# Six-axis robot arm for the heavy hire fleet

**Who and why**
- We hire floor-mounted six-axis industrial arms to foundries, press shops and palletising lines, for weeks or months at a time.
- Units are trucked between sites, worked hard, run into things and serviced on the customer's floor.

**Performance**
- Payload 165 kg, with its centre up to 250 mm in front of the tool flange.
- Reach 2.7 m from the first axis to the tool flange, in any direction round the base.
- The three main axes turn at 80°/s or more, the three wrist axes at 120°/s or more.
- Repeatability ±0.1 mm.

**Site**
- 0 to 45 °C, dusty.
- Neighbouring machines stand close: with the arm working in front, nothing may swing wider than 700 mm behind the first axis.
- Mass at most 1,250 kg; the whole arm is lifted by crane.
- ISO 10218-1: mechanical stops on the first three axes hold at full speed and full load.

**Must fit our fleet**
- Grippers: ISO 9409-1-160-11-M10.
- Our cabinets: 400 V three-phase, six servo drives, a two-channel stop circuit.
- The gripper needs two 6 bar air lines and a twelve-core cable, brought as far as the elbow.

**Service**
- The arm keeps its position count through six months in store. Any battery is changed without unplugging the arm.
- Worn wrist leads are changed without stripping the rest of the arm.
- The base can stay bolted down while the arm comes off.

**Making**
- 300 a year.
- The maker is a heavy-machine builder with a foundry and a machine shop. It cannot grind gear flanks, and the volume pays for little dedicated tooling.
- Middle price: cost matters, but a breakdown on hire costs us more than a somewhat dearer arm.

## Design

## What 165 kg does to each joint

The payload weighs 1,619 N. I take lower arm, elbow, forearm and wrist as 518 kg, an estimate until castings are weighed.

- **Bend and roll:** 1,619 N × (230 + 250 mm) = 0.78 kN m, plus 0.05 for the wrist.
- **Elbow, forearm level:** 1,619 N × 1.67 m = 2.7 kN m, plus about 1.45 of own weight: 4.2.
- **Shoulder, arm 76° forward:** 4.15 + 458 kg × 9.81 × 1.12 m + 225 kg × 9.81 × 0.52 m = 10.3 kN m.
- **Tilt on the waist:** 10.3 + 683 kg × 9.81 × 0.31 m = 12.4 kN m.

The shoulder is the outlier.

## Layout

The links are 310 mm forward to the shoulder, 1,150 of lower arm, then 1,190 of forearm set 210 above the elbow.

| Choice | Taken | Rejected, and why |
|---|---|---|
| Shoulder support | Gas balancer | A counterweight giving the same 7.4 kN m needs about 750 kg at the 700 mm tail limit, which breaks the mass limit. An unaided drive needs twice the torque. |
| Elbow drive | Motor on the axis | A parallel link: at full reach the forearm stands 24° off the arm's line, so the link works at sin 24° = 0.41 of its lever. |
| Wrist drives | Two motors crosswise in the forearm, with belts | Motors behind the elbow need two nested shafts through the roll axis and a second bevel pair. The price here is four leads that twist. |
| Waist drive | Motor 160 mm off axis, hollow reducer | A motor on the axis sends the harness round the outside of a full turn. |

The lower arm stands on one side only. The shoulder and elbow motors sit on the near side, and both hubs open on the far side for cables.

## Balancing without a heavy tail

The cylinder pulls on a lug 250 mm from the shoulder. Its ring area is π/4 × (50² − 28²) = 1,348 mm². With 1.5 l of nitrogen at 170 bar it pulls 31 kN with the arm fully forward, at a lever of 238 mm: 7.4 kN m. The drive keeps 2.9.

The lug is clocked 12°, so that dead centre falls with the arm 15° back, about where the unloaded arm balances. The price is paid with the loaded arm stretched over its back, where the gas and the load pull opposite ways but the load wins. I estimate 4.6 kN m there, and 4.8 with the gas at 0 °C.

The worst pull, warm and in an overrun, is 41 kN, or 303 bar against the unit's 330 if nitrogen were an ideal gas; the supplier must work out the real peak. It bends the rear pin hardest, at its 46 mm shank, with 41 kN × 53 mm, which gives about 227 MPa; 42CrMo4, quenched and tempered, yields at 650.

The cold sets the charge. It takes 7% of the pull and costs 0.2 kN m, so that 155 bar would leave the drive 5.1 kN m over the back, more than the reducer's 4.9. The 10% more gives back about 0.3 and leaves 4.8. That is so near 4.9 that the castings must be weighed before it counts as enough.

## Drives

Two sizes of bought servo motor and six bought cycloidal reducers, whose main bearings are also the joints' bearings; the bend axis has a ball bearing in the near prong as well. Rated torque is the lesser of motor × ratio × 0.85 and the reducer's own rating.

| Axis | Ratio | Holds, kN m | Rated / peak, kN m | Speed | Motor, rpm |
|---|---|---|---|---|---|
| Waist | 141 | 0 | 3.92 / 9.8 | 80°/s | 1,880 |
| Shoulder | 193 | 2.9 in front | 4.9 / 12.25 | 92°/s | 2,960 |
| Elbow | 162 | 4.2 | 4.82 / 12.25 | 110°/s | 2,970 |
| Roll | 124 | 0.83 | 0.98 / 2.45 | 140°/s | 2,890 |
| Bend | 101 | 0.83 | 0.98 / 2.45 | 170°/s | 2,860 |
| Flange | 81 | load on axis | 0.6 / 1.5 | 220°/s | 2,970 |

The waist reducer bears 20.5 kN m of tilt. At the shoulder's peak, balancer and offset weight added, it gets 12.25 + 7.4 + 2.1 = 21.7 with the arm stretched forward, so the controller must cap that peak. The shoulder's brake holds 72 N m × 193 = 13.9 kN m, 1.35 times the load with the balancer empty.

Waist and roll have a spur pair ahead of the reducer, so gear play is divided by the reducer. At the waist, 0.08 mm of play at 127.5 mm radius, through 36:1, moves the flange by 0.05 mm at 2.7 m. The gears are finish-hobbed and nitrided, since nitriding needs no quench that grinding would have to correct.

The roll reducer has a long case with two taper roller bearings, whose load centres lie 90 mm apart. At the elbow's peak I estimate 8.8 kN m of tilt: 98 kN on each, against 390 static. Its 9 kN m rating follows from the bearings, and the supplier must confirm it.

## A half turn both ways, then a stop

A fixed block and a dog both have width, so they cannot allow ±180° and then stop. Here the dog pushes a slider 44 mm either way from the middle onto one of two buffers, 2° past each end of the range.

The buffers of axes 1 to 3 are turned cups of soft steel that fold and are renewed.

| Axis | Folding force × stroke | Energy at full speed, load's centre 250 mm out, estimated |
|---|---|---|
| Waist | 77 kN × 52 mm = 4.0 kJ | 3.1 kJ |
| Shoulder | 135 kN × 32 mm = 4.3 kJ | 3.4 kJ, plus up to 0.7 from weight |
| Elbow | 77 kN × 31 mm = 2.4 kJ | 1.6 kJ, plus up to 0.6 from weight |

These energies take the drives as cut. One still pushing adds 42 kN × 52 mm = 2.2 kJ at the waist, so the stop circuit must be shown to act within those 2°.

The shoulder's cup is 51 mm long. One of 44 mm folds 27 mm and takes 3.6 kJ, 0.5 less than such a load brings at 92°/s. It may fold no more than 34 mm, where the balancer's rod reaches the end of its stroke. The elbow's is 50 mm long, since one of 44 mm takes 2.1 kJ, 0.1 too little.

The elbow's cup is tight the other way too. At the drive's peak of 56 kN its wall sees 220 MPa, and its chamfered rim, 1.5 mm wide, about 380. The waist's has the same wall and rim, which see 163 and 280 MPa at that drive's peak of 42 kN. Both rims pass S235's yield of 235 and would bruise before any overrun: they must be widened and the folding force worked out again.

Overruns also tilt the reducers beyond their ratings. At the waist, 77 kN × 0.236 m = 18 kN m stops the stretched arm, and I estimate that 14 of it tilts the shoulder reducer, rated 11. At the shoulder, 135 kN × 0.235 m = 32 kN m tilts the waist reducer, rated 20.5. At the elbow, 77 kN × 0.217 m = 17 kN m stops the forearm, and 8.8 × 17/12.25 = 12 of it tilts the roll reducer, rated 9. Those ratings are for daily work; the supplier must say how much tilt each reducer bears once, and no cup may load it beyond that. The cups in the model are not yet matched to such a figure.

The same tilt is why the controller holds the waist to 80°/s, though its drive could reach 125. The energy falls from 7.6 kJ to 7.6 × (80/125)² = 3.1. A cup for the full speed would have to fold at 150 kN and would tilt the shoulder reducer with 27 kN m. The limit must be safety-rated, since a waist that ran away to 125°/s would bring 7.6 kJ to a cup that takes 4.0. Whether the cabinets' drives offer such a limit is still open.

## Cables through turning joints

Clips grip the harness on both sides of axes 1 to 4, and the leads twist freely between them. They are torsion cable for 360°/m. The waist asks 120°/m and the roll axis 310°/m, so the wrist's four leads wear first. They are coupled on a tray at the elbow, and their short ends are drawn out at the forearm's window. The roll liner's 34 mm bore passes their 21 mm plugs.

Two air hoses and the user's cable run with the harness to two unions and a socket at the elbow.

## Materials and processes at 300 a year

| Pieces | Material | Process |
|---|---|---|
| Base, turret, lower arm, elbow housing, wrist body | Ductile iron | Sand cast, milled |
| Forearm, side covers | Aluminium A356 | Sand cast, milled |
| Sheet covers, brackets, tray, connector plate, battery lid, window frame, motor plates, retainer, warning plate | Steel S235 | Laser cut, some bent |
| Waist plate | Steel S235 | Laser cut, ground |
| Spur gears | 16MnCr5 | Hobbed, nitrided |
| Trunnion, sleeve, cartridge, tubes | C45 | Turned; bearing and seal seats ground |
| Shafts, balancer pins, tool flange | 42CrMo4 | Turned |
| Stop slider / keeper | Wear steel 450 HB / S355 | Laser cut |
| Buffers | S235 | Turned |
| Outlet collar | Aluminium 6061-T6 | Turned |

Welded links would need long seams and stress relief, while patterns are cheap enough at this volume. Castings get 1.5° of draft and 3 mm on most machined faces. The lower arm is a box with 13 mm walls. The elbow's peak of 12.25 kN m over roughly 500 cm³ of section modulus gives about 25 MPa, and a shoulder overrun's 32 kN m gives 64, against some 250 at yield, so stiffness governs. The forearm is aluminium because both elbow and shoulder carry it.

## Building it and taking it apart

1. Base: seal, slider, keeper, buffers and waist reducer; then plate and centre gear, warmed to 150 °C and shrunk on.
2. Turret, bolted from below through the base's open foot; then the waist motor, the shoulder reducer and its motor.
3. Lower arm and balancer, which is charged only once pinned.
4. Elbow housing, forearm with the roll reducer, then the wrist, built on the bench.
5. Belts, covers, harness and connector plate.

In service, the waist reducer's case screws come out one by one through a 20 mm hole in the turret's disc. The turret then lifts off with its reducer, and the base stays anchored. Arm, balancer, motors and shoulder reducer come off first. What remains is about 305 kg by the model, with 197 in the turret's casting and 84 in the waist reducer. A crew may leave both motors on, at 30 kg each, and that would overload an M12 eye, which bears 340 kg. So the turret's eye is an M20, which bears 1,200 kg; its thread leaves 11 mm of iron on the boss's thinnest side. A plate screwed on beside it forbids lifting with the arm on, which would put the centre of mass above the eye and turn the load over. The battery board hangs on its own lid in the connector plate.

## Check against the brief

| Target | Verdict |
|---|---|
| 165 kg, centre 250 mm out | Met in front. Not yet proved stretched over the back at 0 °C: about 4.8 against 4.9 kN m, so derate there until the castings have been weighed |
| Reach 2.7 m, all round | Met: flange 2,864 mm, wrist centre 2,634, waist ±180° |
| 80 and 120°/s | Met: slowest 80, with the waist slowed for its stop, and 140 |
| ±0.1 mm | To be tested |
| 1,250 kg | Met by estimate: 1,100 |
| Tail 700 mm | Met by turret and balancer: about 605. **Missed** with the lower arm right back: at 64° the elbow's axis lies 1,150 × sin 64° − 310 = 724 behind and its housing further still, so the controller needs a limit on lean that keeps the whole elbow, with its motor and conduit, within 700 |
| Stops | **Missed** until the supplier says what tilt the reducers bear once: an overrun loads the shoulder's with 14 kN m against 11, the waist's with 32 against 20.5 and the roll's with 12 against 9. The waist's stop also needs a safety-rated limit at 80°/s, which the cabinets must be shown to have. The cups are to be tested: by estimate they take 4.0, 4.3 and 2.4 kJ against 3.1, 4.1 and 2.2, so shoulder and elbow have little to spare. Before that the rims of the waist's and elbow's cups must be widened, and the stop circuit must be shown to cut the drives within the 2° ahead of the cups |
| Tool flange, air, user cable | Met: eleven M10 and a 10 mm pin hole on a 160 circle; two air lines and twelve cores to the elbow |
| Cabinets | Six 400 V motors; the buyer must confirm 21 A a drive for axes 1 to 3, 8 A for the rest, the encoder protocol and a two-channel stop that cuts drives and brakes |
| Crane | Four M24 threads in the foot; balance of the folded arm to be tested |
| Six months' count | Met by calculation: a fresh 2.4 Ah cell at 0.4 mA lasts 250 days against 183; a used one is replaced before store |
| Battery, wrist leads, base left in place | Met; the arm comes off its base link by link |
| 0 to 45 °C, dust | To be tested; the supplier must give the motors' torque at 45 °C, as ratings usually end at 40 |
| Middle price | Not costed |
| No ground gear flanks, little tooling | Gears met: hobbed and nitrided. Patterns and core boxes for seven castings are still to be costed |
| Trucked, worked hard | Not shown: reducer life and road shocks must be worked out from the buyer's duty |

design.py (build123d, millimetres) builds the pieces and their assembly, and ends with product, the parts list, where each made piece names the folder of its shop programs. Its other words: bodies: what moves as one, the first standing still; joins: how the copies of a body hold; joints: a tree, each at 0 in the pose drawn; stops: copies that meet at the end of a range; loops: pins that close a linkage; couples: gears, screws, belts and cables; followers: pushed along until they touch; cables: drawn only; order: each copy with the way it comes from, and how far; show: about six seconds of the product at work; stands: false if it is held, hung or bolted down; mounted: what a wall, door or bench holds; pushed: stays until it is moved on; yearly: how many are made in a year; spec: the ratings, loads, sizes and flows of such a product; drives: what moves each axis; tools: tool points with their payload. Part 1 of 5:

FILE: design.py
"""Six-axis industrial robot arm, 165 kg at 2.7 m.

Every link is drawn in a frame of its own: x to the rear, y away from the motor side, z up.
"""
import math
from contextlib import contextmanager
from dataclasses import dataclass

from build123d import *


# ---------------------------------------------------------------- axes and pose
SHOULDER_X, SHOULDER_Z = -310, 635
ARM_LENGTH, ELBOW_OFFSET, FOREARM_LENGTH, WRIST_LENGTH = 1150, 210, 1190, 230
POSE = {"waist": 0, "shoulder": 14, "elbow": 2, "roll": 0, "bend": -26, "flange": 0}
TRAVEL = {"waist": (-180, 180), "shoulder": (-76, 64), "elbow": (-74, 100), "roll": (-200, 200), "bend": (-125, 125), "flange": (-360, 360)}
PAYLOAD_KG = 165

# ---------------------------------------------------------------- shop standards
STOCK = 3  # on cast faces that are machined
DRAFT = math.tan(math.radians(1.5))
PLAY, PILOT_PLAY = 0.04, 0.16  # comes off a shaft that slides in, and off a pilot over 200
TIGHT, LINER_FIT = 0.05, 0.2  # goes onto a shaft that is pressed in, and onto a plastic liner
KEY_FIT, DOWEL_FIT = 0.02, 0.012  # P9 in a key's seat, m6 on a dowel
MARK_W = 5  # the slots on both sides of a joint; a gauge blade enters both at the axis's zero
LEAD = 0.8  # lead-in chamfer
PITCH = {3: 0.5, 4: 0.7, 5: 0.8, 6: 1, 8: 1.25, 10: 1.5, 12: 1.75, 16: 2, 20: 2.5, 24: 3}
TAP_DRILL = {3: 2.5, 4: 3.3, 5: 4.2, 6: 5, 8: 6.8, 10: 8.5, 12: 10.2, 16: 14, 20: 17.5, 24: 21}
CLEAR = {3: 3.4, 4: 4.5, 5: 5.5, 6: 6.6, 8: 9, 10: 11, 12: 13.5, 16: 17.5, 20: 22}
HEAD = {3: (5.5, 2.5), 4: (7, 3), 5: (8.5, 4), 6: (10, 5), 8: (13, 6), 10: (16, 8), 12: (18, 10), 16: (24, 14)}  # ISO 4762: head, key
UP, DOWN, NEAR, FAR, FRONT, REAR = (0, 0, 1), (0, 0, -1), (0, -1, 0), (0, 1, 0), (-1, 0, 0), (1, 0, 0)
ON_FLOOR = (Align.CENTER, Align.CENTER, Align.MIN)


# ---------------------------------------------------------------- bought drives
@dataclass(frozen=True)
class Motor:
    """A square servo motor. Its flange face is z = 0, the body lies above it and the shaft points down."""
    square: float
    flange: float
    stator: float  # from the flange face to the brake
    brake: float
    cap: tuple  # the encoder's housing
    spigot: float
    circle: float
    screw: int
    shaft: float
    shoulder: float
    reach: float  # from the flange face to the shaft's end
    end_screw: int


MAIN_MOTOR = Motor(180, 18, 185, 63, (164, 112, 52), 114.3, 200, 12, 35, 34, 79, 12)
WAIST_MOTOR = Motor(180, 18, 185, 63, (84, 84, 56), 114.3, 200, 12, 35, 34, 79, 12)
WRIST_MOTOR = Motor(130, 12, 120, 42, (86, 86, 50), 110, 145, 8, 19, 6, 32, 6)
SPIGOT_HEIGHT = 3
RING_CORD, RING_GAP, RING_GROOVE = 2.5, 2, 3.4  # a large O-ring, the room that squeezes it 20%, and the width of its groove


@dataclass(frozen=True)
class Reducer:
    """A cycloidal reducer. Its case is bolted down on z = 0 and its carrier, the output, looks up"""
    outer: float
    flange: float
    pilot: float
    back: float  # how far the case reaches into its housing
    nose: float
    top: float  # height of the case
    face: float  # height of the output face
    carrier: float
    case_ring: tuple  # circle, count, screw
    output_ring: tuple
    core: float  # diameter of the input
    clock: float = 0  # the angle of the place on the output ring that takes a dowel
    ported: bool = False  # the place opposite it is a grease way

    @property
    def dowel(self):
        return [polar(self.output_ring[0] / 2, self.clock)]

    @property
    def port(self):
        return [polar(self.output_ring[0] / 2, self.clock + 180)] * self.ported

    @property
    def screws(self):
        return [place for place in ring(*self.output_ring, start=self.clock) if place not in self.dowel + self.port]


WAIST_MOTOR_ANGLE = -78
WAIST_GEAR = Reducer(410, 36, 356, 33, 410, 75, 77, 330, (386, 16, 12), (304, 18, 12), 100, clock=WAIST_MOTOR_ANGLE)
SHOULDER_GEAR = ELBOW_GEAR = Reducer(325, 25, 284, 50, 280, 62, 75, 250, (305, 20, 12), (208, 16, 16), 60)
ROLL_GEAR = Reducer(260, 33, 220, 67, 260, 33, 35, 190, (240, 16, 8), (118, 12, 12), 80)
# Its main bearing is a back-to-back pair of 32928 taper rollers (390 kN static each) whose load centres lie 90 apart. The elbow's peak torque
# tilts it with 8,800 N m at most, the payload 250 off the flange: 98 kN on each, a quarter of what it bears
ROLL_BEARING, ROLL_CUP_W, ROLL_BEARING_SEATS = (140, 190, 32), 25, (-29, -5)
BEND_GEAR = Reducer(188, 18, 150, 36, 148, 28, 30, 130, (170, 16, 8), (106, 16, 10), 36, ported=True)
FLANGE_GEAR = Reducer(200, 18, 156, 16, 156, 46, 54, 142, (182, 16, 8), (122, 12, 10), 36)
CASE_DOWEL, OUTPUT_DOWEL, GREASE_WAY = (8, 20), (10, 30), 8
DOWEL_LAND, DOWEL_PLAY, DOWEL_FLANK = 1.6, 0.08, 30  # a dowel's diamond end: its two lands, what comes off its diameter, the slope of its flanks
WAIST_RATIO, SHOULDER_RATIO, ELBOW_RATIO, ROLL_RATIO, BEND_RATIO, FLANGE_RATIO = 36, 193, 162, 31, 101, 81

# Spur stages ahead of the two hollow reducers: module, pinion teeth, centre gear teeth
WAIST_SPUR, ROLL_SPUR = (2.5, 26, 102), (2, 22, 88)
BACKLASH, EFFICIENCY = 0.04, 0.85
KEYS = {14: (5, 5, 3), 19: (6, 6, 3.5), 35: (10, 8, 5), 70: (10, 8, 5), 90: (12, 8, 5)}  # DIN 6885 by shaft: width, height, seat depth

# ---------------------------------------------------------------- base
FOOT = (570, 608, 40)
FOOT_CORNER, FOOT_RELIEF, FOOT_GAP = 22, 10, 290
CONE_FOOT_R, CONE_TOP_R, BASE_TOP, BASE_WALL, BASE_DECK = 282, 206, 208, 15, 66
BOX_REAR, BOX_HALF, BOX_BOTTOM, BOX_TOP, BOX_ROUND = 402, 220, 32, 230, 48
BOX_PLAN = [(120, 165), (226, 165), (293, BOX_HALF)]
BOX_NECK_TOP = 178
BOX_MID, BOX_MOUTH = 128, (370, 140)
PANEL, PANEL_T, PANEL_STOCK = (424, 184), 6, 2
PANEL_SCREWS = [(u, v) for u in (-150, 0, 150) for v in (-81, 81)] + [(-201, 0), (201, 0)]
ANCHORS = [(sx * x, sy * y) for sx in (-1, 1) for sy in (-1, 1) for x, y in ((195, 265), (246, 214))]  # for M20
JACKS = [(sx * 252, sy * 271) for sx in (-1, 1) for sy in (-1, 1)]
FOOT_DOWELS = [(-160, 280), (160, -280)]
FOOT_FIXTURE = [(x, y) for x in (-108, 108) for y in (-286, 286)]  # holes for the fixture
DECK_Z, DECK_R, DECK_BOSS = BASE_TOP - BASE_DECK, 205, 14  # where the harness clip and the earth lug hang
WAIST_SEAL, DRAIN_Y, DRAIN_Z = (WAIST_GEAR.carrier, 370, 18), 232, 168  # they shut and drain the grease room under the reducer
BOX_FRONT, BOX_STEP = 306, 268  # the connector room's wall, and the step in the roof of its neck

# ---------------------------------------------------------------- hard stops of axes 1 to 3
WAIST_BUFFER, SHOULDER_BUFFER, ELBOW_BUFFER = (35, 80), (37, 51), (35, 50)  # diameter, length
BUFFER_BORE, BUFFER_FLOOR, BUFFER_SCREW = 30, 6, 6
STOP_LEAD = 2  # degrees from the end of a range to its buffer
# Axis 1: a dog under the turret pushes a slider onto either of two buffers, so that both ways reach past 180 degrees.
# The flanks of dog and slider stand upright, and overlap by 23 all along the stroke.
DOG_SPAN, DOG_W, DOG_BOTTOM = (216, 256), 44, 274
SLIDER_X, SLIDER_Z, SLIDER_T, SLIDER_TRAVEL, SLIDER_PLAY, SLIDER_REST = 239, 180, 25, 44, 0.5, 7
SLIDER_STEPS = [(80, 41), (40, 91), (28, 117)]  # width and height of foot, body and finger
KEEPER, KEEPER_LAP, KEEPER_SCREWS = (44, 160, 20), 7.5, [(0, v) for v in (-60, -20, 20, 60)]  # the strip that holds the slider down
CRADLE_X, CRADLE_HALF, CRADLE_FLOOR, CRADLE_TOP = (190, 290), 170, 200, 270  # their seat on the base, with a bay at each end for a buffer
BAY_W, BAY_DEPTH, BAY_WALL, BUFFER_Z = 60, 50, 20, 250
WAIST_GAUGE = (201, 133)  # the holes of base and turret that take the zero pin

# ---------------------------------------------------------------- turret
WAIST_PLATE_T = 9.5  # ground from 10
WAIST_FACE = BASE_TOP + WAIST_GEAR.face
TURRET_FACE = WAIST_FACE + WAIST_PLATE_T
DISC_R, DISC_BOTTOM, DISC_TOP = 266, 301, 335
DISC_PADS, DISC_PAD_W, DISC_PAD_Y = (-120, 120), 58, 293
GEAR_ROOM_D, GEAR_ROOM_TOP, DOME_R, DOME_TOP = 270, 388, 150, 402
PINION_ROOM_R, PINION_ROOM_FLOOR, DOME_PORTS = 41, 326, {"fill": (60, 354), "vent": (120, 376)}  # the ports: angle and height
WAIST_MOTOR_Z, PEDESTAL_Z = 430, 388
COLUMN_R, COLUMN_TOP, COLUMN_BORE = 46, 690, 56
HUB_FACE = 108  # the arm's side of both joint housings
CASE_SEAT, GREASE_GAP = 60, 8  # where both reducer cases are bolted down, and the room behind them
CASE_WEB, WELL_R, MOTOR_WALL, MOTOR_HOLE = 33, 82, 20, 76
SHOULDER_R, SHOULDER_RECESS_R, SHOULDER_FLOOR, SHOULDER_MOTOR_Y = 187, 160, -22, -70
CHEEK = [(SHOULDER_X, SHOULDER_Z, SHOULDER_R), (-186, 332, 14), (-118, 332, 14), (-144, 672, 40)]
CHEEK_WALL = 20
CHEEK_FLARE = [(-510, -52), (-300, -84), (-95, -176)]  # its outer face, seen from above
CHEEK_FACET = [(-432, -56, 492), (-124, -164, 336), (-222, -10, 336)]
CHEEK_POCKET = [(-326, 448, 10), (-184, 350, 10), (-128, 350, 10), (-128, 580, 10), (SHOULDER_X, SHOULDER_Z, -177)]
SPINE_Y = (-42, 60)
PIVOT_X, PIVOT_Z, PIVOT_R, PIVOT_FACE = 536, 588, 61, 112
SPINE = [(-115, 335, 12), (192, 335, 12), (607, 28, -500), (PIVOT_X, PIVOT_Z, PIVOT_R), (60, 660, 24), (-115, 672, 12)]
SPINE_WINDOW = [(200, 402, 12), (380, 522, 12), (200, 520, 12)]
HARNESS_ROOM = [(-84, 424, 16), (152, 424, 16), (152, 638, 16), (-98, 644, 16)]
HARNESS_FLOOR, HARNESS_TIES = -30, [(x, z) for x in (55, 110) for z in (450, 520, 610)]  # holes for the fixture, then for cable ties
HEEL_POCKET = [(163, 351, 9), (196, 358, 9), (163, 384, 9)]
BEAM_POCKET = [(204, 566, 16), (462, 566, 16), (462, 616, 16), (204, 632, 16)]
HARNESS_HOLES, HARNESS_HOLE_R = [(-72, 505), (144, 560)], 20
EYE_AT = (-126, 24, 761)
WARNING_PLATE, WARNING_AT, WARNING_SCREWS = (80, 30, 3), (-99, -3, 745), [(-34, 0), (-14, 0)]  # on the near side of the eye's boss
TURRET_FIXTURE = [(x, y) for x in (-150, 150) for y in (-190, 190)] + [(0, 242), (220, 114), (-75, 232), (75, 232), (-205, 135)]  # holes for the fixture
ACCESS_ANGLE, ACCESS_D = -34, 20  # the waist's case screws come out through this hole, one by one, and the turret lifts off with its reducer
RECESS_BOSS, DISC_BOSS, BEAM_PAD, BEAM_TOP_PAD = (-16, 120, 14), (202, -133, 10), (205, 657, 48, 22, 4), (483, 650, 24, 22, 3)
# Stops of axes 2 and 3: the ends of the lower arm's pads meet buffers on these lugs
LUG_TOP, LUG_ROOT, SHOULDER_LUG, ELBOW_LUG = HUB_FACE - 1, (-110, 90, 100), (22, 16, 38), (20, 16, 38)  # root and tips: radial place from the buffer, depth behind it, width
MARK_LUG = (22, 18, 16)  # width, height over the hub, thickness

# ---------------------------------------------------------------- lower arm
ARM = [(0, 0, 181), (2520, 640, -2400), (0, ARM_LENGTH, 158), (-9153, 800, -9000)]
ARM_HUB_Y, ARM_WAIST_Y, ARM_SIDE, ARM_BACK = 112, 150, (195, 255), 296
ARM_MID = sum(ARM_SIDE) / 2
ARM_BEVEL, ARM_WALL = 0.6, 13
ARM_SEAT = CASE_SEAT + SHOULDER_GEAR.face
ARM_SCREW_FACE = ARM_SEAT + 26
ARM_MOUTH, HUB_COVER_D, HUB_COVER_T, HUB_COVER_RING = 240, 272, 3, (256, 6)
ARM_PADS = [(0, 213, 258, 82, 120), (ARM_LENGTH, 196, 238, 249, 291)]  # axis height, two radii, two angles
ARM_PAD_Y = 71
HAND_HOLE, HAND_HOLE_AT, ARM_COVER_D, ARM_COVER_RING = 110, (-15, 580), 144, (128, 4)  # in the back, over the harness clip and the earth lug
CRANK, CRANK_ANGLE, CRANK_R = 250, 12, 48  # the balancer's lug; it passes dead centre with the arm leaning back, where the unloaded arm balances

# ---------------------------------------------------------------- elbow housing
ELBOW_R, ELBOW_RIM_R, ELBOW_RECESS_R, ELBOW_RIM_Y, ELBOW_FLOOR, ELBOW_MOTOR_Y = 175, 167, 152, -78, -12, -55
ROLL_FACE, ROLL_BARREL_R, ROLL_MOTOR_X = -352, 130, -225
ROLL_MOTOR_AT = (88, 66)  # from the roll axis, along y and z
ROLL_ROOM_R, ROLL_ROOM_X = 97, -237
# x, bottom, top, near side, far side, fullness
ELBOW_ROWS = [(-355, 80, 340, 130, 130, 2), (-305, 40, 345, 129, 126, 2.2), (-255, 2, 334, 125, 116, 2.5), (-200, -42, 294, 118, 105, 2.9),
              (-140, -88, 250, 107, 100, 3.2), (-80, -120, 216, 95, 96, 3.2), (-20, -135, 184, 83, 92, 3), (40, -130, 150, 68, 88, 2.8)]
TROUGH_Y, TROUGH_Z, ELBOW_WALL, ELBOW_BLEND = -42, 174, 15, 15
ELBOW_POCKET = [(-272, 76, 10), (-203, 24, 21), (-184, 80, 12)]
BRACKET_PAD_Y, ROLL_MARK_X, RIM_BOSSES = -134, -327, (270, 324)

# ---------------------------------------------------------------- forearm and wrist, from the wrist centre
FOREARM_ROOT = FOREARM_LENGTH + ROLL_FACE - ROLL_GEAR.face
COVER_SPAN, COVER_R, COVER_SCREW_R = 500, 111, 100
COVER_RIM, COVER_H, COVER_BEVEL, COVER_WALL, COVER_LAND, COVER_BOSS = 11, 46, 35, 4, 19, 21
FORK_OUT, FORK_IN, FORK_THROAT, FOREARM_WALL = 134, 102, 256, 11
# x, half height, half width, fullness
NECK_ROWS = [(530, 106, 128, 3.4), (590, 106, 126, 2.8), (645, 106, 114, 2.2), (700, 106, 108, 2), (760, 107, 107, 2), (FOREARM_ROOT + STOCK, 108, 108, 2)]
WINDOW_X, WINDOW, WINDOW_RIM, WINDOW_RIM_Z, WINDOW_FRAME_T = 425, (200, 112), (250, 142, 26), -119, 3
WINDOW_SCREWS = [(u, side * v) for u, v in ((-113, 45), (70, 63.5), (113, 45)) for side in (-1, 1)]
NECK_HOLE = (610, -30, 24)
NECK_PADS, NECK_PAD_W = [(783, 24, 114), (765, 60, -117)], 30  # above and below the root: middle, length, face
WINDOW_BOSS = (290, -52, -121)  # ahead of the window
BEND_MOTOR_X, FLANGE_MOTOR_X, MOTOR_WINDOW = COVER_SPAN, 348, (138, 134)
MOTOR_PLATE_T, MOTOR_PLATE_SCREWS = 8, [(u, v) for u in (-16, 16) for v in (-76, 76)]
PRONG_POCKET = [(62, -72, 14), (232, -68, 18), (232, 68, 18), (62, 72, 14), (0, 0, -80)]
PRONG_FIXTURE, THROAT_FIXTURE = [(170, -55), (170, 55)], [(0, -34), (0, 34), (-18, 0), (18, 0)]  # holes for the fixture, plugged afterwards
WRIST_HUB_R, WRIST_BARREL_R, WRIST_FACE, TRUNNION_FACE = 102, 97, -148, -100
WRIST_PADS, WRIST_PAD_W = (-124, 44, 103), 30  # above and below the barrel: middle, length, face
BEND_SEAT = FORK_IN - BEND_GEAR.face
PULLEY_Y = FORK_OUT + WRIST_MOTOR.shoulder
FLANGE_D, FLANGE_T = 200, 52

# ---------------------------------------------------------------- harness
BUNDLE_D, ARM_BUNDLE_D, WRIST_BUNDLE_D = 42, 35, 19  # it grows thinner as its branches leave
CONDUIT_D, CONDUIT_BORE, FLEX_BEND = 55, 47, 130  # at axes 2 and 3; the bends are ten diameters of the thickest lead
BULKHEAD_HOLE = 16.5  # for the M16 of an air union or the user's socket
CLIP_TAB, CLIP_NECK, CLIP_W = 3, 10, 18  # a clip's tab, the way from its screw to the bundle's side, and its band
(WAIST_REACH, WAIST_RISE), (ARM_REACH, ARM_RISE), (WRIST_REACH, WRIST_RISE), (CONDUIT_REACH, CONDUIT_RISE) = (
    (d / 2 + CLIP_NECK, d / 2 + CLIP_TAB) for d in (BUNDLE_D, ARM_BUNDLE_D, WRIST_BUNDLE_D, CONDUIT_D))
CLIP_STEP, CLIP_SPACER = 25, CONDUIT_RISE - ARM_RISE  # from the leads' clip to their conduit's, and the sleeve that lifts it into line
PORT_D, PORT_PITCH, PORT_PLUG_LENGTH = 10, 1, 8  # every port takes a DIN 906 taper plug

# ---------------------------------------------------------------- balancer
BALANCER_Y, BALANCER_PIN, PIN_SHANK, BALANCER_EYE_W = 165, 40, 46, 44
BARREL_D, BARREL_BORE, BARREL_LENGTH, ROD_D = 70, 50, 540, 28
PIVOT_CORE, PIVOT_MOUTH = 36, (50, 16)
ACCUMULATOR_D, ACCUMULATOR_SPAN, ACCUMULATOR_RISE = 84, (62, 335), 116
ACCUMULATOR_DIP = 6  # its front end dips toward the cylinder, out of the lower arm's way
GAS_BOTTLE_D, GAS_BOTTLE_SPAN, GAS_BOTTLE_Y = 70, (145, 335), 75  # beside the cylinder, piped to the accumulator's gas side
VALVE_LEAN, VALVE_BLOCK_TOP = 25, 24  # the charging valve leans away from the lower arm, which clears it and the block with the rear buffer folded


# ================================================================ modelling helpers
def facing(way, x=0, y=0, z=0):
    """The plane through a point whose normal, out of the metal, points that way."""
    return Plane((x, y, z), x_dir=FAR if way[0] else REAR, z_dir=way)


def polar(radius, angle, about=(0, 0)):
    return about[0] + radius * math.cos(math.radians(angle)), about[1] + radius * math.sin(math.radians(angle))


def ring(circle, count, *_, start=None):
    """Points on a bolt circle."""
    return [polar(circle / 2, (180 / count if start is None else start) + 360 * k / count) for k in range(count)]


def band(circles, inset=0):
    """The face inside a band laid anticlockwise round circles (u, v, r); it passes inside those of negative radius."""
    discs = [(Vector(u, v), r - inset) for u, v, r in circles]
    runs = []
    for (a, ra), (b, rb) in zip(discs, discs[1:] + discs[:1]):
        out = (b - a).normalized().rotate(Axis.Z, -math.degrees(math.acos((ra - rb) / (b - a).length)))
        runs.append((a + out * ra, b + out * rb))
    edges = []
    for (start, end), (onward, _) in zip(runs, runs[1:] + runs[:1]):
        edges += [Edge.make_line(start, end), Edge.make_tangent_arc(end, end - start, onward)]
    return Face(Wire(edges))


def oblong(u, v, width, height, r):
    """The corner circles of a rounded rectangle."""
    return [(u + su * (width / 2 - r), v + sv * (height / 2 - r), r) for su, sv in ((-1, -1), (1, -1), (1, 1), (-1, 1))]


def stepped(circles, levels):
    """A side outline lofted along y through levels (y, inset)."""
    with BuildPart() as solid:
        loft([facing(NEAR, y=y) * band(circles, inset) for y, inset in levels], ruled=True)
    return solid.part


def drafted(circles, y0, y1, widest=0, edge=0):
    """A side outline from y0 to y1 that tapers away from its widest level; edge rounds its narrow ends."""
    widest = min(max(widest, y0), y1)
    with BuildPart() as solid:
        add(stepped(circles, [(y, abs(y - widest) * DRAFT) for y in sorted({y0, widest, y1})]))
        if edge:
            fillet([e for y in {y0, y1} - {widest} for e in level(solid, y)], edge)
    return solid.part


def level(solid, y):
    """The edges that lie in the plane at y."""
    return [e for e in solid.edges() if all(abs((e @ t).Y - y) < 0.01 for t in (0, 0.4, 1))]


def broken(profile):
    """A profile of (r, z) or (r, z, chamfer) with its chamfers drawn out."""
    points = []
    for before, corner, after in zip(profile[-1:] + profile[:-1], profile, profile[1:] + profile[:1]):
        here = Vector(corner[:2])
        ends = [here + (Vector(p[:2]) - here).normalized() * corner[2] for p in (before, after)] if corner[2:] else [here]
        points += [(p.X, p.Y) for p in ends]
    return points


def turned(profile, plane=Plane.XY):
    """A chamfered profile revolved about the plane's normal."""
    with BuildPart() as solid:
        with BuildSketch(Plane.XZ):
            Polygon(*broken(profile), align=None)
        revolve(axis=Axis.Z)
    return plane * solid.part


def moulded(profile, plane=Plane.XY):
    """A profile of (r, z) or (r, z, radius) revolved about the plane's normal."""
    with BuildPart() as solid:
        with BuildSketch(Plane.XZ) as section:
            Polygon(*[p[:2] for p in profile], align=None)
            for r, z, radius in (p for p in profile if p[2:]):
                fillet(section.vertices().sort_by_distance((r, z, 0))[0], radius)
        revolve(axis=Axis.Z)
    return plane * solid.part


def rod(d, z0, z1, plane=Plane.XY, bore=0):
    return turned([(bore / 2, z0), (d / 2, z0), (d / 2, z1), (bore / 2, z1)], plane)


def block(xs, ys, zs, edge=0):
    """A box between limits, with all its edges rounded."""
    with BuildPart() as solid:
        with Locations((xs[0], ys[0], zs[0])):
            Box(xs[1] - xs[0], ys[1] - ys[0], zs[1] - zs[0], align=Align.MIN)
        if edge:
            fillet(solid.edges(), edge)
    return solid.part


def flowing(rows):
    """A smooth body along x through rows (x, bottom, top, near, far, fullness), parted at y = 0. Fullness 2 is an ellipse."""
    sections = []
    for x, bottom, top, near, far, fullness in rows:
        mid, half, pull = (top + bottom) / 2, (top - bottom) / 2, (8 * 0.5 ** (1 / fullness) - 4) / 3
        quarters = [Edge.make_bezier((x, 0, mid + h), (x, w * pull, mid + h - math.copysign(w * pull * DRAFT, h)), (x, w, mid + h * pull), (x, w, mid))
                    for w, h in ((-near, half), (-near, -half), (far, -half), (far, half))]
        sections.append(Face(Wire(quarters)))
    with BuildPart() as solid:
        loft(sections)
    return solid.part


# ---------------------------------------------------------------- machined features, shared with the programs
@dataclass
class Seat:
    """A round face or bore, cut from `above` over its plane to `depth` under it. Inside `cored` there is no metal to cut."""
    plane: Plane
    d: float
    depth: float = 0
    cored: float = 0
    above: float = STOCK
    fit: bool = False

    def cutters(self):
        r, top = self.d / 2, self.above + 0.5
        mouth = [(r, -LEAD), (r + LEAD, 0), (r + LEAD, top)] if self.fit else [(r, top)]
        return [turned([(0, -self.depth), (r, -self.depth), *mouth, (0, top)], self.plane)]


@dataclass
class Land:
    """A rounded rectangle that is faced down to its plane; with `rim`, only its border stands proud."""
    plane: Plane
    width: float
    height: float
    r: float
    above: float = STOCK
    rim: float = 0

    def cutters(self):
        with BuildPart() as solid:
            with BuildSketch(self.plane):
                RectangleRounded(self.width, self.height, self.r)
            extrude(amount=self.above + 0.5)
        return [solid.part]


@dataclass
class Slot:
    """A zero mark, along its plane's x."""
    plane: Plane
    length: float
    depth: float = 3

    def cutters(self):
        with BuildPart() as solid:
            with BuildSketch(self.plane.offset(-self.depth)):
                SlotOverall(self.length, MARK_W)
            extrude(amount=self.depth + 0.5)
        return [solid.part]


@dataclass
class Holes:
    """A pattern of holes: "drill", "ream", "flat" (a counterbore) or "tap", whose depth is the thread's. With `jig` they are drilled off the mill."""
    plane: Plane
    points: list
    d: float
    depth: float
    kind: str = "drill"
    through: bool = False
    jig: bool = False
    above: float = 0
    fine: float = 0

    @property
    def pitch(self):
        return self.fine or PITCH[self.d]

    @property
    def drilled(self):
        return self.depth + (3 * self.pitch if self.kind == "tap" and not self.through else 0)

    def places(self, lift=0):
        return [self.plane.location * Pos(u, v, lift) for u, v in self.points]

    def cutters(self):
        r, top = self.d / 2, self.above + 0.5
        tip = [(TAP_DRILL[self.d] / 2, -self.drilled), (TAP_DRILL[self.d] / 2, -self.depth)] if self.drilled > self.depth else []
        hole = turned([(0, -self.drilled), *tip, (r, -self.depth), (r, top), (0, top)])
        return [place * hole for place in self.places()]

    def threads(self):
        return [{"male": False, "d": self.d, "pitch": self.pitch, "from": xyz(a), "to": xyz(b)} for a, b in zip(self.places(), self.places(-self.depth))]


def machine(cuts):
    """Takes the features out of the part that is being built."""
    if cuts:
        add([cutter for cut in cuts.values() for cutter in cut.cutters()], mode=Mode.SUBTRACT)


def xyz(place):
    return [round(v, 3) for v in (place.position if isinstance(place, Location) else place)]


def motor_seat(plane, motor, bore, wall, thread, stock=STOCK, cored=0):
    """The face, shaft hole and threads that take a motor, and the recess in which its spigot presses an O-ring."""
    return {"motor face": Land(plane, motor.square + 10, motor.square + 10, 14, stock),
            "motor hole": Seat(plane, bore, wall, cored, 0),
            "motor spigot": Seat(plane, motor.spigot, SPIGOT_HEIGHT + RING_GAP, bore, 0, fit=True),
            "motor screws": Holes(plane, ring(motor.circle, 4), motor.screw, thread, "tap")}


def case_seat(plane, gear, thread):
    """The bore, threads and dowel hole that take a reducer's case."""
    return {"case pilot": Seat(plane, gear.pilot, gear.back + 2, gear.pilot - 4 * STOCK, 0, fit=True),
            "case screws": Holes(plane, ring(*gear.case_ring), gear.case_ring[2], thread, "tap"),
            "case dowel": dowel_hole(plane, [(gear.case_ring[0] / 2, 0)], CASE_DOWEL)}


def dowel_hole(plane, points, dowel=OUTPUT_DOWEL):
    """A blind hole for one half of a dowel"""
    return Holes(plane, points, dowel[0], dowel[1] / 2 + 2, "ream")


def from_below(points):
    return [(u, -v) for u, v in points]


def buffer_threads(faces):
    return {f"buffer thread {k + 1}": Holes(face, [(0, 0)], BUFFER_SCREW, 13, "tap", jig=True) for k, face in enumerate(faces)}


def ports(plane, points, depth, through=True):
    """The fine threads in which taper plugs bind and seal."""
    return Holes(plane, points, PORT_D, depth, "tap", through=through, jig=True, fine=PORT_PITCH)


BRACKET_T, BRACKET_BEND = 5, 5


@dataclass
class Bracket:
    """A bent strip whose first leg is screwed down on `seat`. Legs: straight length and both edges. Holes: leg, along, across, diameter. Taps: M5 in the last leg."""
    seat: Plane
    legs: list
    bends: list
    holes: list
    taps: tuple = ()

    def leg(self, k):
        """The plane of the underside of a leg, from its start."""
        place = Location()
        for (length, _, _), angle in zip(self.legs[:k], self.bends):
            centre = BRACKET_T + BRACKET_BEND if angle > 0 else -BRACKET_BEND
            place = place * Pos(length, 0, centre) * Rot(0, -angle, 0) * Pos(0, 0, -centre)
        return Plane(place)

    def span(self, k):
        """Both edges of a bend."""
        return max(self.legs[k][1], self.legs[k + 1][1]), min(self.legs[k][2], self.legs[k + 1][2])

    def cuts(self):
        return {"clip threads": Holes(self.leg(len(self.bends)).offset(BRACKET_T), self.taps, 5, BRACKET_T, "tap", through=True, jig=True)} if self.taps else {}

    def threads(self):
        """The tapped holes that it needs in its link."""
        return Holes(self.seat, [(u, v) for leg, u, v, _ in self.holes if leg == 0], 6, 11, "tap", jig=True)


def foot(u, spread):
    return [(0, u, v, CLEAR[6]) for v in (-spread, spread)]


def clip_thread(plane):
    """The M5 hole of a cable clip or an earth lug"""
    return Holes(plane, [(0, 0)], 5, 12, "tap", jig=True)


def clip_boss(hole, height):
    """The boss under such a hole"""
    return moulded([(0, -height - 2), (12 + height / 8, -height - 2), (12, 0), (0, 0)], hole.plane)


def prefixed(name, cuts):
    return {f"{name} {key}": cut for key, cut in cuts.items()}


# ================================================================ base
PANEL_PLANE = facing(REAR, BOX_REAR, 0, BOX_MID)
BAY_END, KEEPER_X = SLIDER_TRAVEL + SLIDER_STEPS[1][0] / 2 + WAIST_BUFFER[1], SLIDER_X + SLIDER_T / 2 - KEEPER_LAP + KEEPER[0] / 2
CRADLE_FACES = [facing(way, SLIDER_X, -way[1] * BAY_END, BUFFER_Z) for way in (NEAR, FAR)]
BASE_CUTS = {
    **{f"foot {k + 1}": Land(facing(DOWN, sx * 215, sy * 225), 170, 190, 12) for k, (sx, sy) in enumerate(((-1, -1), (1, -1), (1, 1), (-1, 1)))},
    "top face": Seat(facing(UP, z=BASE_TOP), 2 * CONE_TOP_R + 10, cored=WAIST_GEAR.pilot - 4 * STOCK),
    **case_seat(facing(UP, z=BASE_TOP), WAIST_GEAR, 24),
    "panel face": Land(PANEL_PLANE, 2 * BOX_HALF + 10, 220, 30, rim=60),
    "panel screws": Holes(PANEL_PLANE, PANEL_SCREWS, 6, 14, "tap", jig=True),
    "anchors": Holes(facing(UP, z=FOOT[2]), ANCHORS, CLEAR[20], FOOT[2], through=True, jig=True),
    "jacks": Holes(facing(UP, z=FOOT[2]), JACKS, 24, FOOT[2], "tap", through=True, jig=True),
    "fixture holes": Holes(facing(UP, z=FOOT[2]), FOOT_FIXTURE, 9, FOOT[2], through=True, jig=True),
    "seal seat": Seat(facing(DOWN, z=DECK_Z), WAIST_SEAL[1], WAIST_SEAL[2] + 1, WAIST_GEAR.pilot - 4 * STOCK, 0, fit=True),
    "drain way": Holes(facing(FAR, 0, DRAIN_Y, DRAIN_Z), [(0, 0)], PORT_D - PORT_PITCH, DRAIN_Y - WAIST_GEAR.pilot / 2 + 2 * STOCK, through=True, jig=True),
    "drain": ports(facing(FAR, 0, DRAIN_Y, DRAIN_Z), [(0, 0)], 14, through=False),
    "stop bays": Land(facing(UP, SLIDER_X, 0, CRADLE_FLOOR), BAY_W, 2 * BAY_END, 11, CRADLE_TOP - CRADLE_FLOOR, rim=20),
    "stop keeper seat": Land(facing(UP, KEEPER_X - 2, 0, CRADLE_FLOOR), KEEPER[0] + 9, KEEPER[1] + 16, 11),
    "stop track": Land(facing(UP, SLIDER_X, 0, SLIDER_Z), SLIDER_T + 2 * SLIDER_PLAY, 2 * BAY_END, 11, CRADLE_FLOOR + STOCK - SLIDER_Z),
    **{f"stop screw face {k + 1}": Land(facing(UP, SLIDER_X + 3, side * (BAY_END + BAY_WALL + 12), BUFFER_Z - 10), 44, 24, 11, CRADLE_TOP - BUFFER_Z + 10) for k, side in enumerate((1, -1))},
    "keeper screws": Holes(facing(UP, KEEPER_X, 0, CRADLE_FLOOR), KEEPER_SCREWS, 12, 24, "tap", jig=True),
    **{f"buffer screw {k + 1}": Holes(face.offset(-BAY_WALL).reverse(), [(0, 0)], CLEAR[BUFFER_SCREW], BAY_WALL, through=True, jig=True) for k, face in enumerate(CRADLE_FACES)},
    "zero hole": Holes(facing(UP, z=CRADLE_TOP), [WAIST_GAUGE], 8, 12, "ream"),
    "clip thread": clip_thread(facing(DOWN, DECK_R, 0, DECK_Z - DECK_BOSS)),
    "earth thread": clip_thread(facing(DOWN, *polar(DECK_R, 360 / WAIST_GEAR.case_ring[1]), DECK_Z)),
    "dowels": Holes(facing(UP, z=FOOT[2]), FOOT_DOWELS, 12, FOOT[2], "ream", through=True, jig=True),
}


def base_skin():
    rear = BOX_REAR + PANEL_STOCK
    with BuildPart() as base:
        with BuildSketch(Plane.XY.offset(FOOT[2])):
            RectangleRounded(*FOOT[:2], FOOT_CORNER)
        extrude(amount=-FOOT[2] - STOCK, taper=1.5)
        for size in ((FOOT_GAP, 700), (700, FOOT_GAP)):  # it stands on its four corners
            with BuildSketch(Plane.XY.offset(-STOCK)):
                Rectangle(*size)
            extrude(amount=FOOT_RELIEF + STOCK, taper=35, mode=Mode.SUBTRACT)
        add(moulded([(0, FOOT[2]), (CONE_FOOT_R, FOOT[2]), (CONE_TOP_R - 1, BASE_TOP + STOCK), (0, BASE_TOP + STOCK)]))
        with BuildPart(mode=Mode.PRIVATE) as neck:
            plan = BOX_PLAN + [(rear + 20, BOX_HALF)]
            with BuildSketch(Plane.XY.offset(FOOT[2])) as outline:
                Polygon(*[(x, -y) for x, y in plan], *plan[::-1], align=None)
            extrude(amount=BOX_TOP - FOOT[2], taper=1.5)
            with BuildSketch(facing(REAR, 100, 0, BOX_TOP - 150)):
                RectangleRounded(2 * BOX_HALF + 2, 300, BOX_ROUND + 8)
            extrude(amount=rear - 100, mode=Mode.INTERSECT)
            with BuildSketch(Plane.XZ):  # the step that clears the waist bolts
                add(band([(60, BOX_NECK_TOP + 10, 10), (272, BOX_NECK_TOP + 10, 10), (312, BOX_TOP + 30, 10), (60, BOX_TOP + 30, 10)]))
            extrude(amount=300, both=True, mode=Mode.SUBTRACT)
            extrude(outline.sketch, amount=BOX_BOTTOM - FOOT[2], taper=10)
            split(bisect_by=facing(FRONT, rear))
        add(neck.part)
        with BuildPart(mode=Mode.PRIVATE) as cradle:  # the bench of the stop slider, with an abutment at each end
            with BuildSketch(facing(UP, sum(CRADLE_X) / 2, 0, BOX_NECK_TOP - 10)):
                RectangleRounded(CRADLE_X[1] - CRADLE_X[0], 2 * CRADLE_HALF, 8)
            extrude(amount=CRADLE_TOP - BOX_NECK_TOP + 10, taper=1.5)
            extrude(outline.sketch, amount=CRADLE_TOP, taper=1.5, mode=Mode.INTERSECT)
            for size in ((2 * BAY_W + 20, 2 * (BAY_END - BAY_DEPTH)), (BAY_W - 3 * STOCK, 2 * BAY_END - 3 * STOCK)):
                with BuildSketch(facing(UP, SLIDER_X, 0, CRADLE_FLOOR + STOCK)):
                    RectangleRounded(*size, 8)
                extrude(amount=CRADLE_TOP - CRADLE_FLOOR, taper=-1.5, mode=Mode.SUBTRACT)
        add(cradle.part)
        with BuildSketch(facing(UP, 0, DRAIN_Y - 16, DRAIN_Z - 24)):  # the drain's boss
            RectangleRounded(30, 33, 5)
        extrude(amount=38, taper=1.2)
    return base.part


def base_cores():
    """The room in the cone and in the connector box, with its prints below, above and behind"""
    slope = (CONE_FOOT_R - CONE_TOP_R) / (BASE_TOP - FOOT[2])
    inner, deck, bore = CONE_FOOT_R - BASE_WALL, BASE_TOP - BASE_DECK, WAIST_GEAR.pilot / 2 - STOCK
    with BuildPart() as core:
        add(moulded([(0, -20), (235, -20), (235, FOOT[2]), (inner, FOOT[2], 6), (inner - slope * (deck - FOOT[2]), deck, 10), (bore, deck), (bore, BASE_TOP + 30), (0, BASE_TOP + 30)]))
        add(block((100, 330), (-148, 148), (FOOT[2] + 10, deck), 14))
        add(block((BOX_STEP, 340), (-150, 150), (FOOT[2] + 8, BOX_NECK_TOP - 20), 14))
        add(moulded([(0, -5), (12, -5), (11, DECK_BOSS), (0, DECK_BOSS)], facing(DOWN, DECK_R, 0, deck)), mode=Mode.SUBTRACT)
        add(block((BOX_FRONT, BOX_REAR - 22), (-BOX_HALF + 18, BOX_HALF - 18), (FOOT[2] + 6, BOX_TOP - 16), 30))
        with BuildSketch(PANEL_PLANE):
            RectangleRounded(*BOX_MOUTH, 30)
        extrude(amount=50, both=True)
    return [core.part]


def casting(skin, cores, cuts):
    """A link: its skin, less its cores, machined."""
    with BuildPart() as link:
        add(skin)
        for core in cores:
            add(core, mode=Mode.SUBTRACT)
        machine(cuts)
    return link.part


def make_base():
    return casting(base_skin(), base_cores(), BASE_CUTS)


# ================================================================ the hub that shoulder and elbow share
def motor_pad(x, z, floor, pad_y):
    return drafted(oblong(x, z, MAIN_MOTOR.square + 8, MAIN_MOTOR.square + 8, 18), pad_y - STOCK, floor + 5, floor + 5)


def motor_recess(x, z, radius, floor, pad_y):
    """The round recess on the motor's side, less the square pad, ribs and bosses that stand in it."""
    with BuildPart() as recess:
        add(moulded([(0, 0), (radius - 4, 0, 8), (radius + 4, 200), (0, 200)], facing(NEAR, x, floor, z)))
        add(motor_pad(x, z, floor, pad_y), mode=Mode.SUBTRACT)
        for angle in (45, 135, 225, 315):
            rib = [(*polar(r, angle, (x, z)), 12) for r in (100, radius + 20)]
            add(drafted(rib, floor - 28, floor + 5, floor + 5, edge=4), mode=Mode.SUBTRACT)
        for u, v, du, dv in ((35, 122, 12, 0), (-122, 0, 0, 12)):  # bosses for cable ties
            add(drafted([(x + u - du, z + v - dv, 11), (x + u + du, z + v + dv, 11)], floor - 8, floor + 5, floor + 5), mode=Mode.SUBTRACT)
        u, v, r = RECESS_BOSS
        add(moulded([(0, -5), (r + 0.5, -5), (r, 8), (0, 8)], facing(NEAR, x + u, floor, z + v)), mode=Mode.SUBTRACT)
    return recess.part


def stop_faces(x, z, pad, swing, buffer):
    """The faces on which a joint's two buffers stand; an end of the pad, which swings so far, meets each buffer's rim squarely."""
    (_, inner, outer, *ends), (d, length) = pad, buffer
    hub = facing(NEAR, x, LUG_TOP - d / 2, z).location
    return [Plane(hub * Rot(0, 0, end + turn - side * STOP_LEAD) * Pos((inner + outer) / 2, -side * length) * Rot(-90 * side, 0, 0)) for end, turn, side in zip(ends, sorted(swing), (1, -1))]


def stop_lug(face, tip):
    with BuildPart() as lug:
        for along, depth, width in (LUG_ROOT, tip):
            x, _, z = face.from_local_coords((along, 0, -depth / 2))
            with BuildSketch(Plane((x, LUG_TOP - width / 2, z), x_dir=FAR, z_dir=face.x_dir)):
                RectangleRounded(width, depth, 4)
        loft(ruled=True)
    return lug.part


def mark_lug(x, z, side):
    """The lug above (side 1) or below a hub, whose rim lies at z, that faces the zero mark of the lower arm."""
    width, height, thickness = MARK_LUG
    return drafted(oblong(x, z + side * (height - 8) / 2, width, height + 8, 3), LUG_TOP - thickness, LUG_TOP)


def mark_slot(x, z, side):
    return Slot(Plane((x, LUG_TOP, z + side * MARK_LUG[1]), UP, FAR), 20, MARK_LUG[2] + 1)


def reducer_room(x, z, gear, relief, pad_y):
    """The stepped pocket for the reducer, relieved behind its threads, and the well for the motor's shaft"""
    pilot, rim, floor = gear.pilot / 2 - STOCK, gear.outer / 2 + STOCK, CASE_SEAT - gear.back - GREASE_GAP
    hole, well, web = MOTOR_HOLE / 2 - STOCK, pad_y + MOTOR_WALL, CASE_SEAT - CASE_WEB
    return moulded([(0, pad_y - 25), (hole, pad_y - 25), (hole, well), (WELL_R, well, 8), (WELL_R, floor, 6), (relief, floor, 6), (relief, web, 6), (pilot, web, 3),
                    (pilot, CASE_SEAT + STOCK), (rim, CASE_SEAT + STOCK), (rim, HUB_FACE + 25), (0, HUB_FACE + 25)], facing(FAR, x, 0, z))


def hub_cuts(x, z, gear, floor, pad_y):
    seat, wall = facing(FAR, x, CASE_SEAT, z), CASE_SEAT - gear.back - GREASE_GAP
    return {"case face": Seat(seat, gear.outer + 2, 0, gear.pilot - 4 * STOCK, STOCK),
            **case_seat(seat, gear, 23),
            **motor_seat(facing(NEAR, x, pad_y, z), MAIN_MOTOR, MOTOR_HOLE, MOTOR_WALL + 1, 26, cored=MOTOR_HOLE - 4 * STOCK),
            "grease ports": ports(facing(NEAR, x, floor, z), [(-52, 106), (32, -106), (106, 32), (-106, -42)], wall - floor),
            "tie threads": Holes(facing(NEAR, x, floor - 8, z), [(23, 122), (47, 122), (-122, -12), (-122, 12), RECESS_BOSS[:2]], 6, 10, "tap", jig=True)}


# ================================================================ turret
WAIST_MOTOR_AT = polar(WAIST_SPUR[0] * sum(WAIST_SPUR[1:]) / 2, WAIST_MOTOR_ANGLE)
ACCESS_AT = polar(WAIST_GEAR.case_ring[0] / 2, ACCESS_ANGLE)
SHOULDER_STOP_FACES = stop_faces(SHOULDER_X, SHOULDER_Z, ARM_PADS[0], [-end for end in TRAVEL["shoulder"]], SHOULDER_BUFFER)
SHOULDER_MARK = (SHOULDER_X, SHOULDER_Z + SHOULDER_R, 1)
WAIST_TUBE_D, WAIST_TUBE_BORE, WAIST_TUBE_TOP = 68, 56, 408
COLLAR_RING = (72, 4)
GUIDE_SEAT, FRONT_SEAT, REAR_SEAT = (106, 0, 680), (WAIST_MOTOR_AT[0], -230, DISC_TOP), (222, -88, DISC_TOP)
BUNDLE_CLIP, COLUMN_CLIP_Z = (175, 147), 566  # the harness clips on the disc and over the waist tube
GUIDE_BRACKET = Bracket(Plane(GUIDE_SEAT, FRONT, UP), [(26, -17, 17), (77, -17, 17), (24, -17, 17)], [58, 32], foot(9, 8), [(15, 0)])
BEAM_BRACKET = Bracket(Plane((350, SPINE_Y[0], 650), DOWN, NEAR), [(23, -30, 30), (15, -30, 30), (24, -30, 30)], [90, -90], foot(9, 20), [(14, -20)])
FRONT_BRACKET = Bracket(Plane(FRONT_SEAT, NEAR, UP), [(23, -22, 22), (76, -22, 22)], [90], foot(9, 11), [(64, 0)])

REAR_BRACKET = Bracket(Plane(REAR_SEAT, REAR, UP), [(84, -24, 24), (98, -24, 24)], [120], foot(10, 11), [(76, 0)])
TURRET_CUTS = {
    "under face": Seat(facing(DOWN, z=TURRET_FACE), WAIST_GEAR.outer + 20, cored=GEAR_ROOM_D - 2 * STOCK),
    "carrier pilot": Seat(facing(DOWN, z=TURRET_FACE), GEAR_ROOM_D + 2 * STOCK, 10, GEAR_ROOM_D - 4, 0, fit=True),
    "ring seat": Seat(facing(DOWN, z=TURRET_FACE), GEAR_ROOM_D + 2 * (STOCK + RING_GAP), RING_GROOVE, GEAR_ROOM_D + STOCK, 0, fit=True),
    "carrier screws": Holes(facing(DOWN, z=TURRET_FACE), from_below(WAIST_GEAR.screws), 12, 24, "tap"),
    "carrier dowel": dowel_hole(facing(DOWN, z=TURRET_FACE), from_below(WAIST_GEAR.dowel)),
    "zero hole": Holes(facing(DOWN, z=DISC_BOTTOM - 2), from_below([WAIST_GAUGE]), 8, DISC_TOP - DISC_BOTTOM + 4, "ream", through=True),
    "access hole": Holes(facing(DOWN, z=TURRET_FACE), from_below([ACCESS_AT]), ACCESS_D, DISC_TOP - TURRET_FACE + 4, through=True, jig=True),
    "zero mark": mark_slot(*SHOULDER_MARK),
    **buffer_threads(SHOULDER_STOP_FACES),
    "pad threads": Holes(facing(NEAR, BEAM_PAD[0], SPINE_Y[0] - 4, BEAM_PAD[1]), [(-12, 0), (12, 0)], 6, 10, "tap", jig=True),
    "tube seat": Seat(facing(DOWN, z=GEAR_ROOM_TOP), WAIST_TUBE_D, WAIST_TUBE_TOP + 1 - GEAR_ROOM_TOP, COLUMN_BORE, 0, fit=True),
    **prefixed("waist", motor_seat(facing(UP, *WAIST_MOTOR_AT, WAIST_MOTOR_Z), WAIST_MOTOR, MOTOR_HOLE, WAIST_MOTOR_Z - GEAR_ROOM_TOP + 1, 26, 8)),
    "column top": Seat(facing(UP, z=COLUMN_TOP), 2 * COLUMN_R + 10, cored=COLUMN_BORE - 4),
    "collar screws": Holes(facing(UP, z=COLUMN_TOP), ring(*COLLAR_RING), 5, 12, "tap"),
    "eye face": Land(facing(UP, EYE_AT[0] - 6, *EYE_AT[1:]), 66, 64, 11, STOCK + 2),
    "eye thread": Holes(facing(UP, *EYE_AT), [(0, 0)], 20, 34, "tap"),
    "warning threads": Holes(facing(NEAR, *WARNING_AT), WARNING_SCREWS, 5, 10, "tap", jig=True),
    **hub_cuts(SHOULDER_X, SHOULDER_Z, SHOULDER_GEAR, SHOULDER_FLOOR, SHOULDER_MOTOR_Y),
    "guide land": Land(facing(UP, GUIDE_SEAT[0] - 14, *GUIDE_SEAT[1:]), 46, 48, 11, 6),
    "front land": Land(facing(UP, 0, FRONT_SEAT[1] - 20, DISC_TOP), 300, 50, 1),
    "rear land": Land(facing(UP, REAR_SEAT[0] + 22, *REAR_SEAT[1:]), 66, 54, 11),
    "clip land": Land(facing(UP, BUNDLE_CLIP[0] - 16, BUNDLE_CLIP[1] + CLIP_STEP / 2, DISC_TOP), 76, CLIP_STEP + CLIP_W + 4, 11),
    "clip thread": clip_thread(facing(UP, BUNDLE_CLIP[0] - ARM_REACH, BUNDLE_CLIP[1], DISC_TOP)),
    "conduit clip thread": clip_thread(facing(UP, BUNDLE_CLIP[0] - CONDUIT_REACH, BUNDLE_CLIP[1] + CLIP_STEP, DISC_TOP)),
    "column clip thread": clip_thread(facing(FAR, -WAIST_REACH, -WAIST_RISE, COLUMN_CLIP_Z)),
    **{f"{name} port": ports(Plane((*polar(DOME_R, angle), z), UP, (*polar(1, angle), 0)), [(0, 0)], DOME_R - GEAR_ROOM_D / 2 + 1) for name, (angle, z) in DOME_PORTS.items()},
    "guide threads": GUIDE_BRACKET.threads(), "beam threads": BEAM_BRACKET.threads(), "front threads": FRONT_BRACKET.threads(), "rear threads": REAR_BRACKET.threads(),
    "fixture holes": Holes(facing(UP, z=DISC_TOP + 1), TURRET_FIXTURE, 9, DISC_TOP - DISC_BOTTOM + 3, through=True, jig=True),
    "tie holes": Holes(facing(NEAR, y=SPINE_Y[0]), HARNESS_TIES, 9, HARNESS_FLOOR - SPINE_Y[0], through=True, jig=True),
    "pivot face": Seat(facing(FAR, PIVOT_X, PIVOT_FACE, PIVOT_Z), 110),
    "pivot bore": Seat(facing(FAR, PIVOT_X, PIVOT_FACE, PIVOT_Z), PIN_SHANK, 90, PIVOT_CORE - 4, 0, fit=True),
    "pivot mouth": Seat(facing(NEAR, PIVOT_X, SPINE_Y[0], PIVOT_Z), *PIVOT_MOUTH, PIVOT_CORE - 4, 0),
    **{f"fork threads {name}": Holes(facing(way, 0, way[1] * DISC_PAD_Y, (DISC_BOTTOM + DISC_TOP) / 2), [(x, 0) for x in DISC_PADS], 12, 24, "tap", jig=True)
       for name, way in (("near", NEAR), ("far", FAR))},
}


def turret_cheek():
    with BuildPart() as cheek:
        add(drafted(CHEEK, -200, HUB_FACE))
        with BuildSketch(Plane.XY.offset(250)):
            with BuildLine():
                ThreePointArc(*CHEEK_FLARE)
                Polyline(CHEEK_FLARE[2], (CHEEK_FLARE[2][0], -260), (CHEEK_FLARE[0][0], -260), CHEEK_FLARE[0])
            make_face()
        extrude(amount=650, dir=UP, mode=Mode.SUBTRACT)
        fillet(max((f for f in cheek.faces() if f.normal_at().Y < -0.7), key=lambda f: f.area).edges(), 8)
        a, b, c = map(Vector, CHEEK_FACET)
        split(bisect_by=Plane(a, z_dir=(b - a).cross(c - a)))
    return cheek.part


def turret_skin():
    mx, my = WAIST_MOTOR_AT
    half, boss = WAIST_MOTOR.square / 2 + 2, WAIST_GEAR.outer / 2 + 3
    with BuildPart() as turret:
        add(moulded([(0, TURRET_FACE - STOCK), (boss, TURRET_FACE - STOCK), (boss + 5, DISC_BOTTOM - 1.5), (DISC_R, DISC_BOTTOM, 3), (DISC_R, DISC_TOP, 4), (DOME_R, DISC_TOP + 3, 8),
                     (DOME_R, DOME_TOP, 14), (COLUMN_R, DOME_TOP + 10), (COLUMN_R, COLUMN_TOP + STOCK - 1.5), (0, COLUMN_TOP + STOCK)]))
        add(turret_cheek())
        with BuildPart(mode=Mode.PRIVATE) as spine:
            add(drafted(SPINE, *SPINE_Y, edge=6))
            add(stepped(SPINE_WINDOW, [(y, -abs(y) * DRAFT) for y in (-70, 0, 70)]), mode=Mode.SUBTRACT)
        add(spine.part)
        add(moulded([(0, 0), (52, 0), (46, PIVOT_FACE + STOCK - 50), (0, PIVOT_FACE + STOCK - 50)], facing(FAR, PIVOT_X, 50, PIVOT_Z)))
        add(drafted(oblong(EYE_AT[0] - 6, EYE_AT[2] - 46, 56, 100, 8), -3, 50, edge=4))
        with BuildPart(mode=Mode.PRIVATE) as pedestal:
            add(drafted(oblong(mx, (PEDESTAL_Z + WAIST_MOTOR_Z) / 2 + 1, 2 * half + 4, WAIST_MOTOR_Z - PEDESTAL_Z + 10, 8), my - half, -70))
            with BuildSketch(Plane.XY.offset(PEDESTAL_Z - 20)):  # two round corners with a scallop between
                add(band([(mx - half + 24, my - half + 27, 26), (mx, my - half - 26, -44), (mx + half - 24, my - half + 27, 26), (mx + half, 0, 26), (mx - half, 0, 26)]))
            extrude(amount=90, mode=Mode.INTERSECT)
        add(pedestal.part)
        add(drafted(oblong(mx, 390, 2 * half + 13, 96, 8), -72, 0))
        with BuildSketch(Plane.XY.offset(DISC_TOP - 5)):
            add(band([(mx, my, 62), (mx, -70, 68)]))
        extrude(amount=PEDESTAL_Z - DISC_TOP + 12)
        for x in DISC_PADS:
            pad = oblong(x, (DISC_BOTTOM + DISC_TOP) / 2, DISC_PAD_W + 4, DISC_TOP - DISC_BOTTOM - 0.4, 7)
            add([drafted(pad, -DISC_PAD_Y, -205, edge=2), drafted(pad, 205, DISC_PAD_Y, edge=2)])
        add([stop_lug(face, SHOULDER_LUG) for face in SHOULDER_STOP_FACES] + [mark_lug(*SHOULDER_MARK)])
        with BuildSketch(facing(UP, -sum(DOG_SPAN) / 2, 0, DOG_BOTTOM)):  # the dog of the waist's stop
            RectangleRounded(DOG_SPAN[1] - DOG_SPAN[0], DOG_W, 6)
        extrude(amount=DISC_BOTTOM + 3 - DOG_BOTTOM)
        add([drafted(oblong(*BEAM_PAD), SPINE_Y[0] - 4, SPINE_Y[0] + 10), drafted(oblong(*BEAM_TOP_PAD), -12, 12, edge=2)])
        add(moulded([(0, -5), (DISC_BOSS[2] + 0.5, -5), (DISC_BOSS[2], 16, 2), (0, 16)], facing(UP, *DISC_BOSS[:2], DISC_TOP)))
        add(motor_recess(SHOULDER_X, SHOULDER_Z, SHOULDER_RECESS_R, SHOULDER_FLOOR, SHOULDER_MOTOR_Y), mode=Mode.SUBTRACT)
        add(motor_pad(SHOULDER_X, SHOULDER_Z, SHOULDER_FLOOR, SHOULDER_MOTOR_Y))
    return turret.part


def turret_pockets():
    """Open toward the arm's side; two holes lead the cables out of the middle one"""
    with BuildPart() as hollow:
        add(drafted(CHEEK_POCKET, -160, HUB_FACE + CHEEK_WALL - 1))
        with Locations((0, CHEEK_WALL, 0)):
            add(turret_cheek(), mode=Mode.INTERSECT)
        add(moulded([(0, DISC_TOP), (DOME_R, DISC_TOP), (DOME_R, DOME_TOP, 14), (0, DOME_TOP)]), mode=Mode.SUBTRACT)
    pockets = [drafted(pocket, floor, top + 25, edge=4) for pocket, floor, top in ((HARNESS_ROOM, HARNESS_FLOOR, HUB_FACE), (BEAM_POCKET, -26, SPINE_Y[1]), (HEEL_POCKET, -26, SPINE_Y[1]))]
    pockets[0] -= [stop_lug(SHOULDER_STOP_FACES[0], SHOULDER_LUG), clip_boss(TURRET_CUTS["column clip thread"], -WAIST_RISE - HARNESS_FLOOR)]
    return [hollow.part] + pockets + [moulded([(0, -30), (HARNESS_HOLE_R - 1, -30), (HARNESS_HOLE_R + 1, 30), (0, 30)], facing(FAR, x, HARNESS_FLOOR, z)) for x, z in HARNESS_HOLES]


def turret_cores():
    """The gear room with the cable way above it, and the hole for the balancer's pin"""
    with BuildPart() as room:
        add(moulded([(0, TURRET_FACE - 50), (GEAR_ROOM_D / 2, TURRET_FACE - 50), (GEAR_ROOM_D / 2, GEAR_ROOM_TOP, 3), (COLUMN_BORE / 2, GEAR_ROOM_TOP), (COLUMN_BORE / 2, COLUMN_TOP + 40), (0, COLUMN_TOP + 40)]))
        add(moulded([(0, PINION_ROOM_FLOOR), (PINION_ROOM_R, PINION_ROOM_FLOOR, 8), (PINION_ROOM_R, GEAR_ROOM_TOP + 6, 3), (MOTOR_HOLE / 2 - 2 * STOCK, GEAR_ROOM_TOP + 6),
                     (MOTOR_HOLE / 2 - 2 * STOCK, WAIST_MOTOR_Z - 10), (0, WAIST_MOTOR_Z - 10)], facing(UP, *WAIST_MOTOR_AT)))
    return [room.part, rod(PIVOT_CORE, SPINE_Y[0] - 25, PIVOT_FACE + 28, facing(FAR, PIVOT_X, 0, PIVOT_Z)),
            reducer_room(SHOULDER_X, SHOULDER_Z, SHOULDER_GEAR, SHOULDER_R - 24, SHOULDER_MOTOR_Y), *turret_pockets()]


def make_turret():
    return casting(turret_skin(), turret_cores(), TURRET_CUTS)
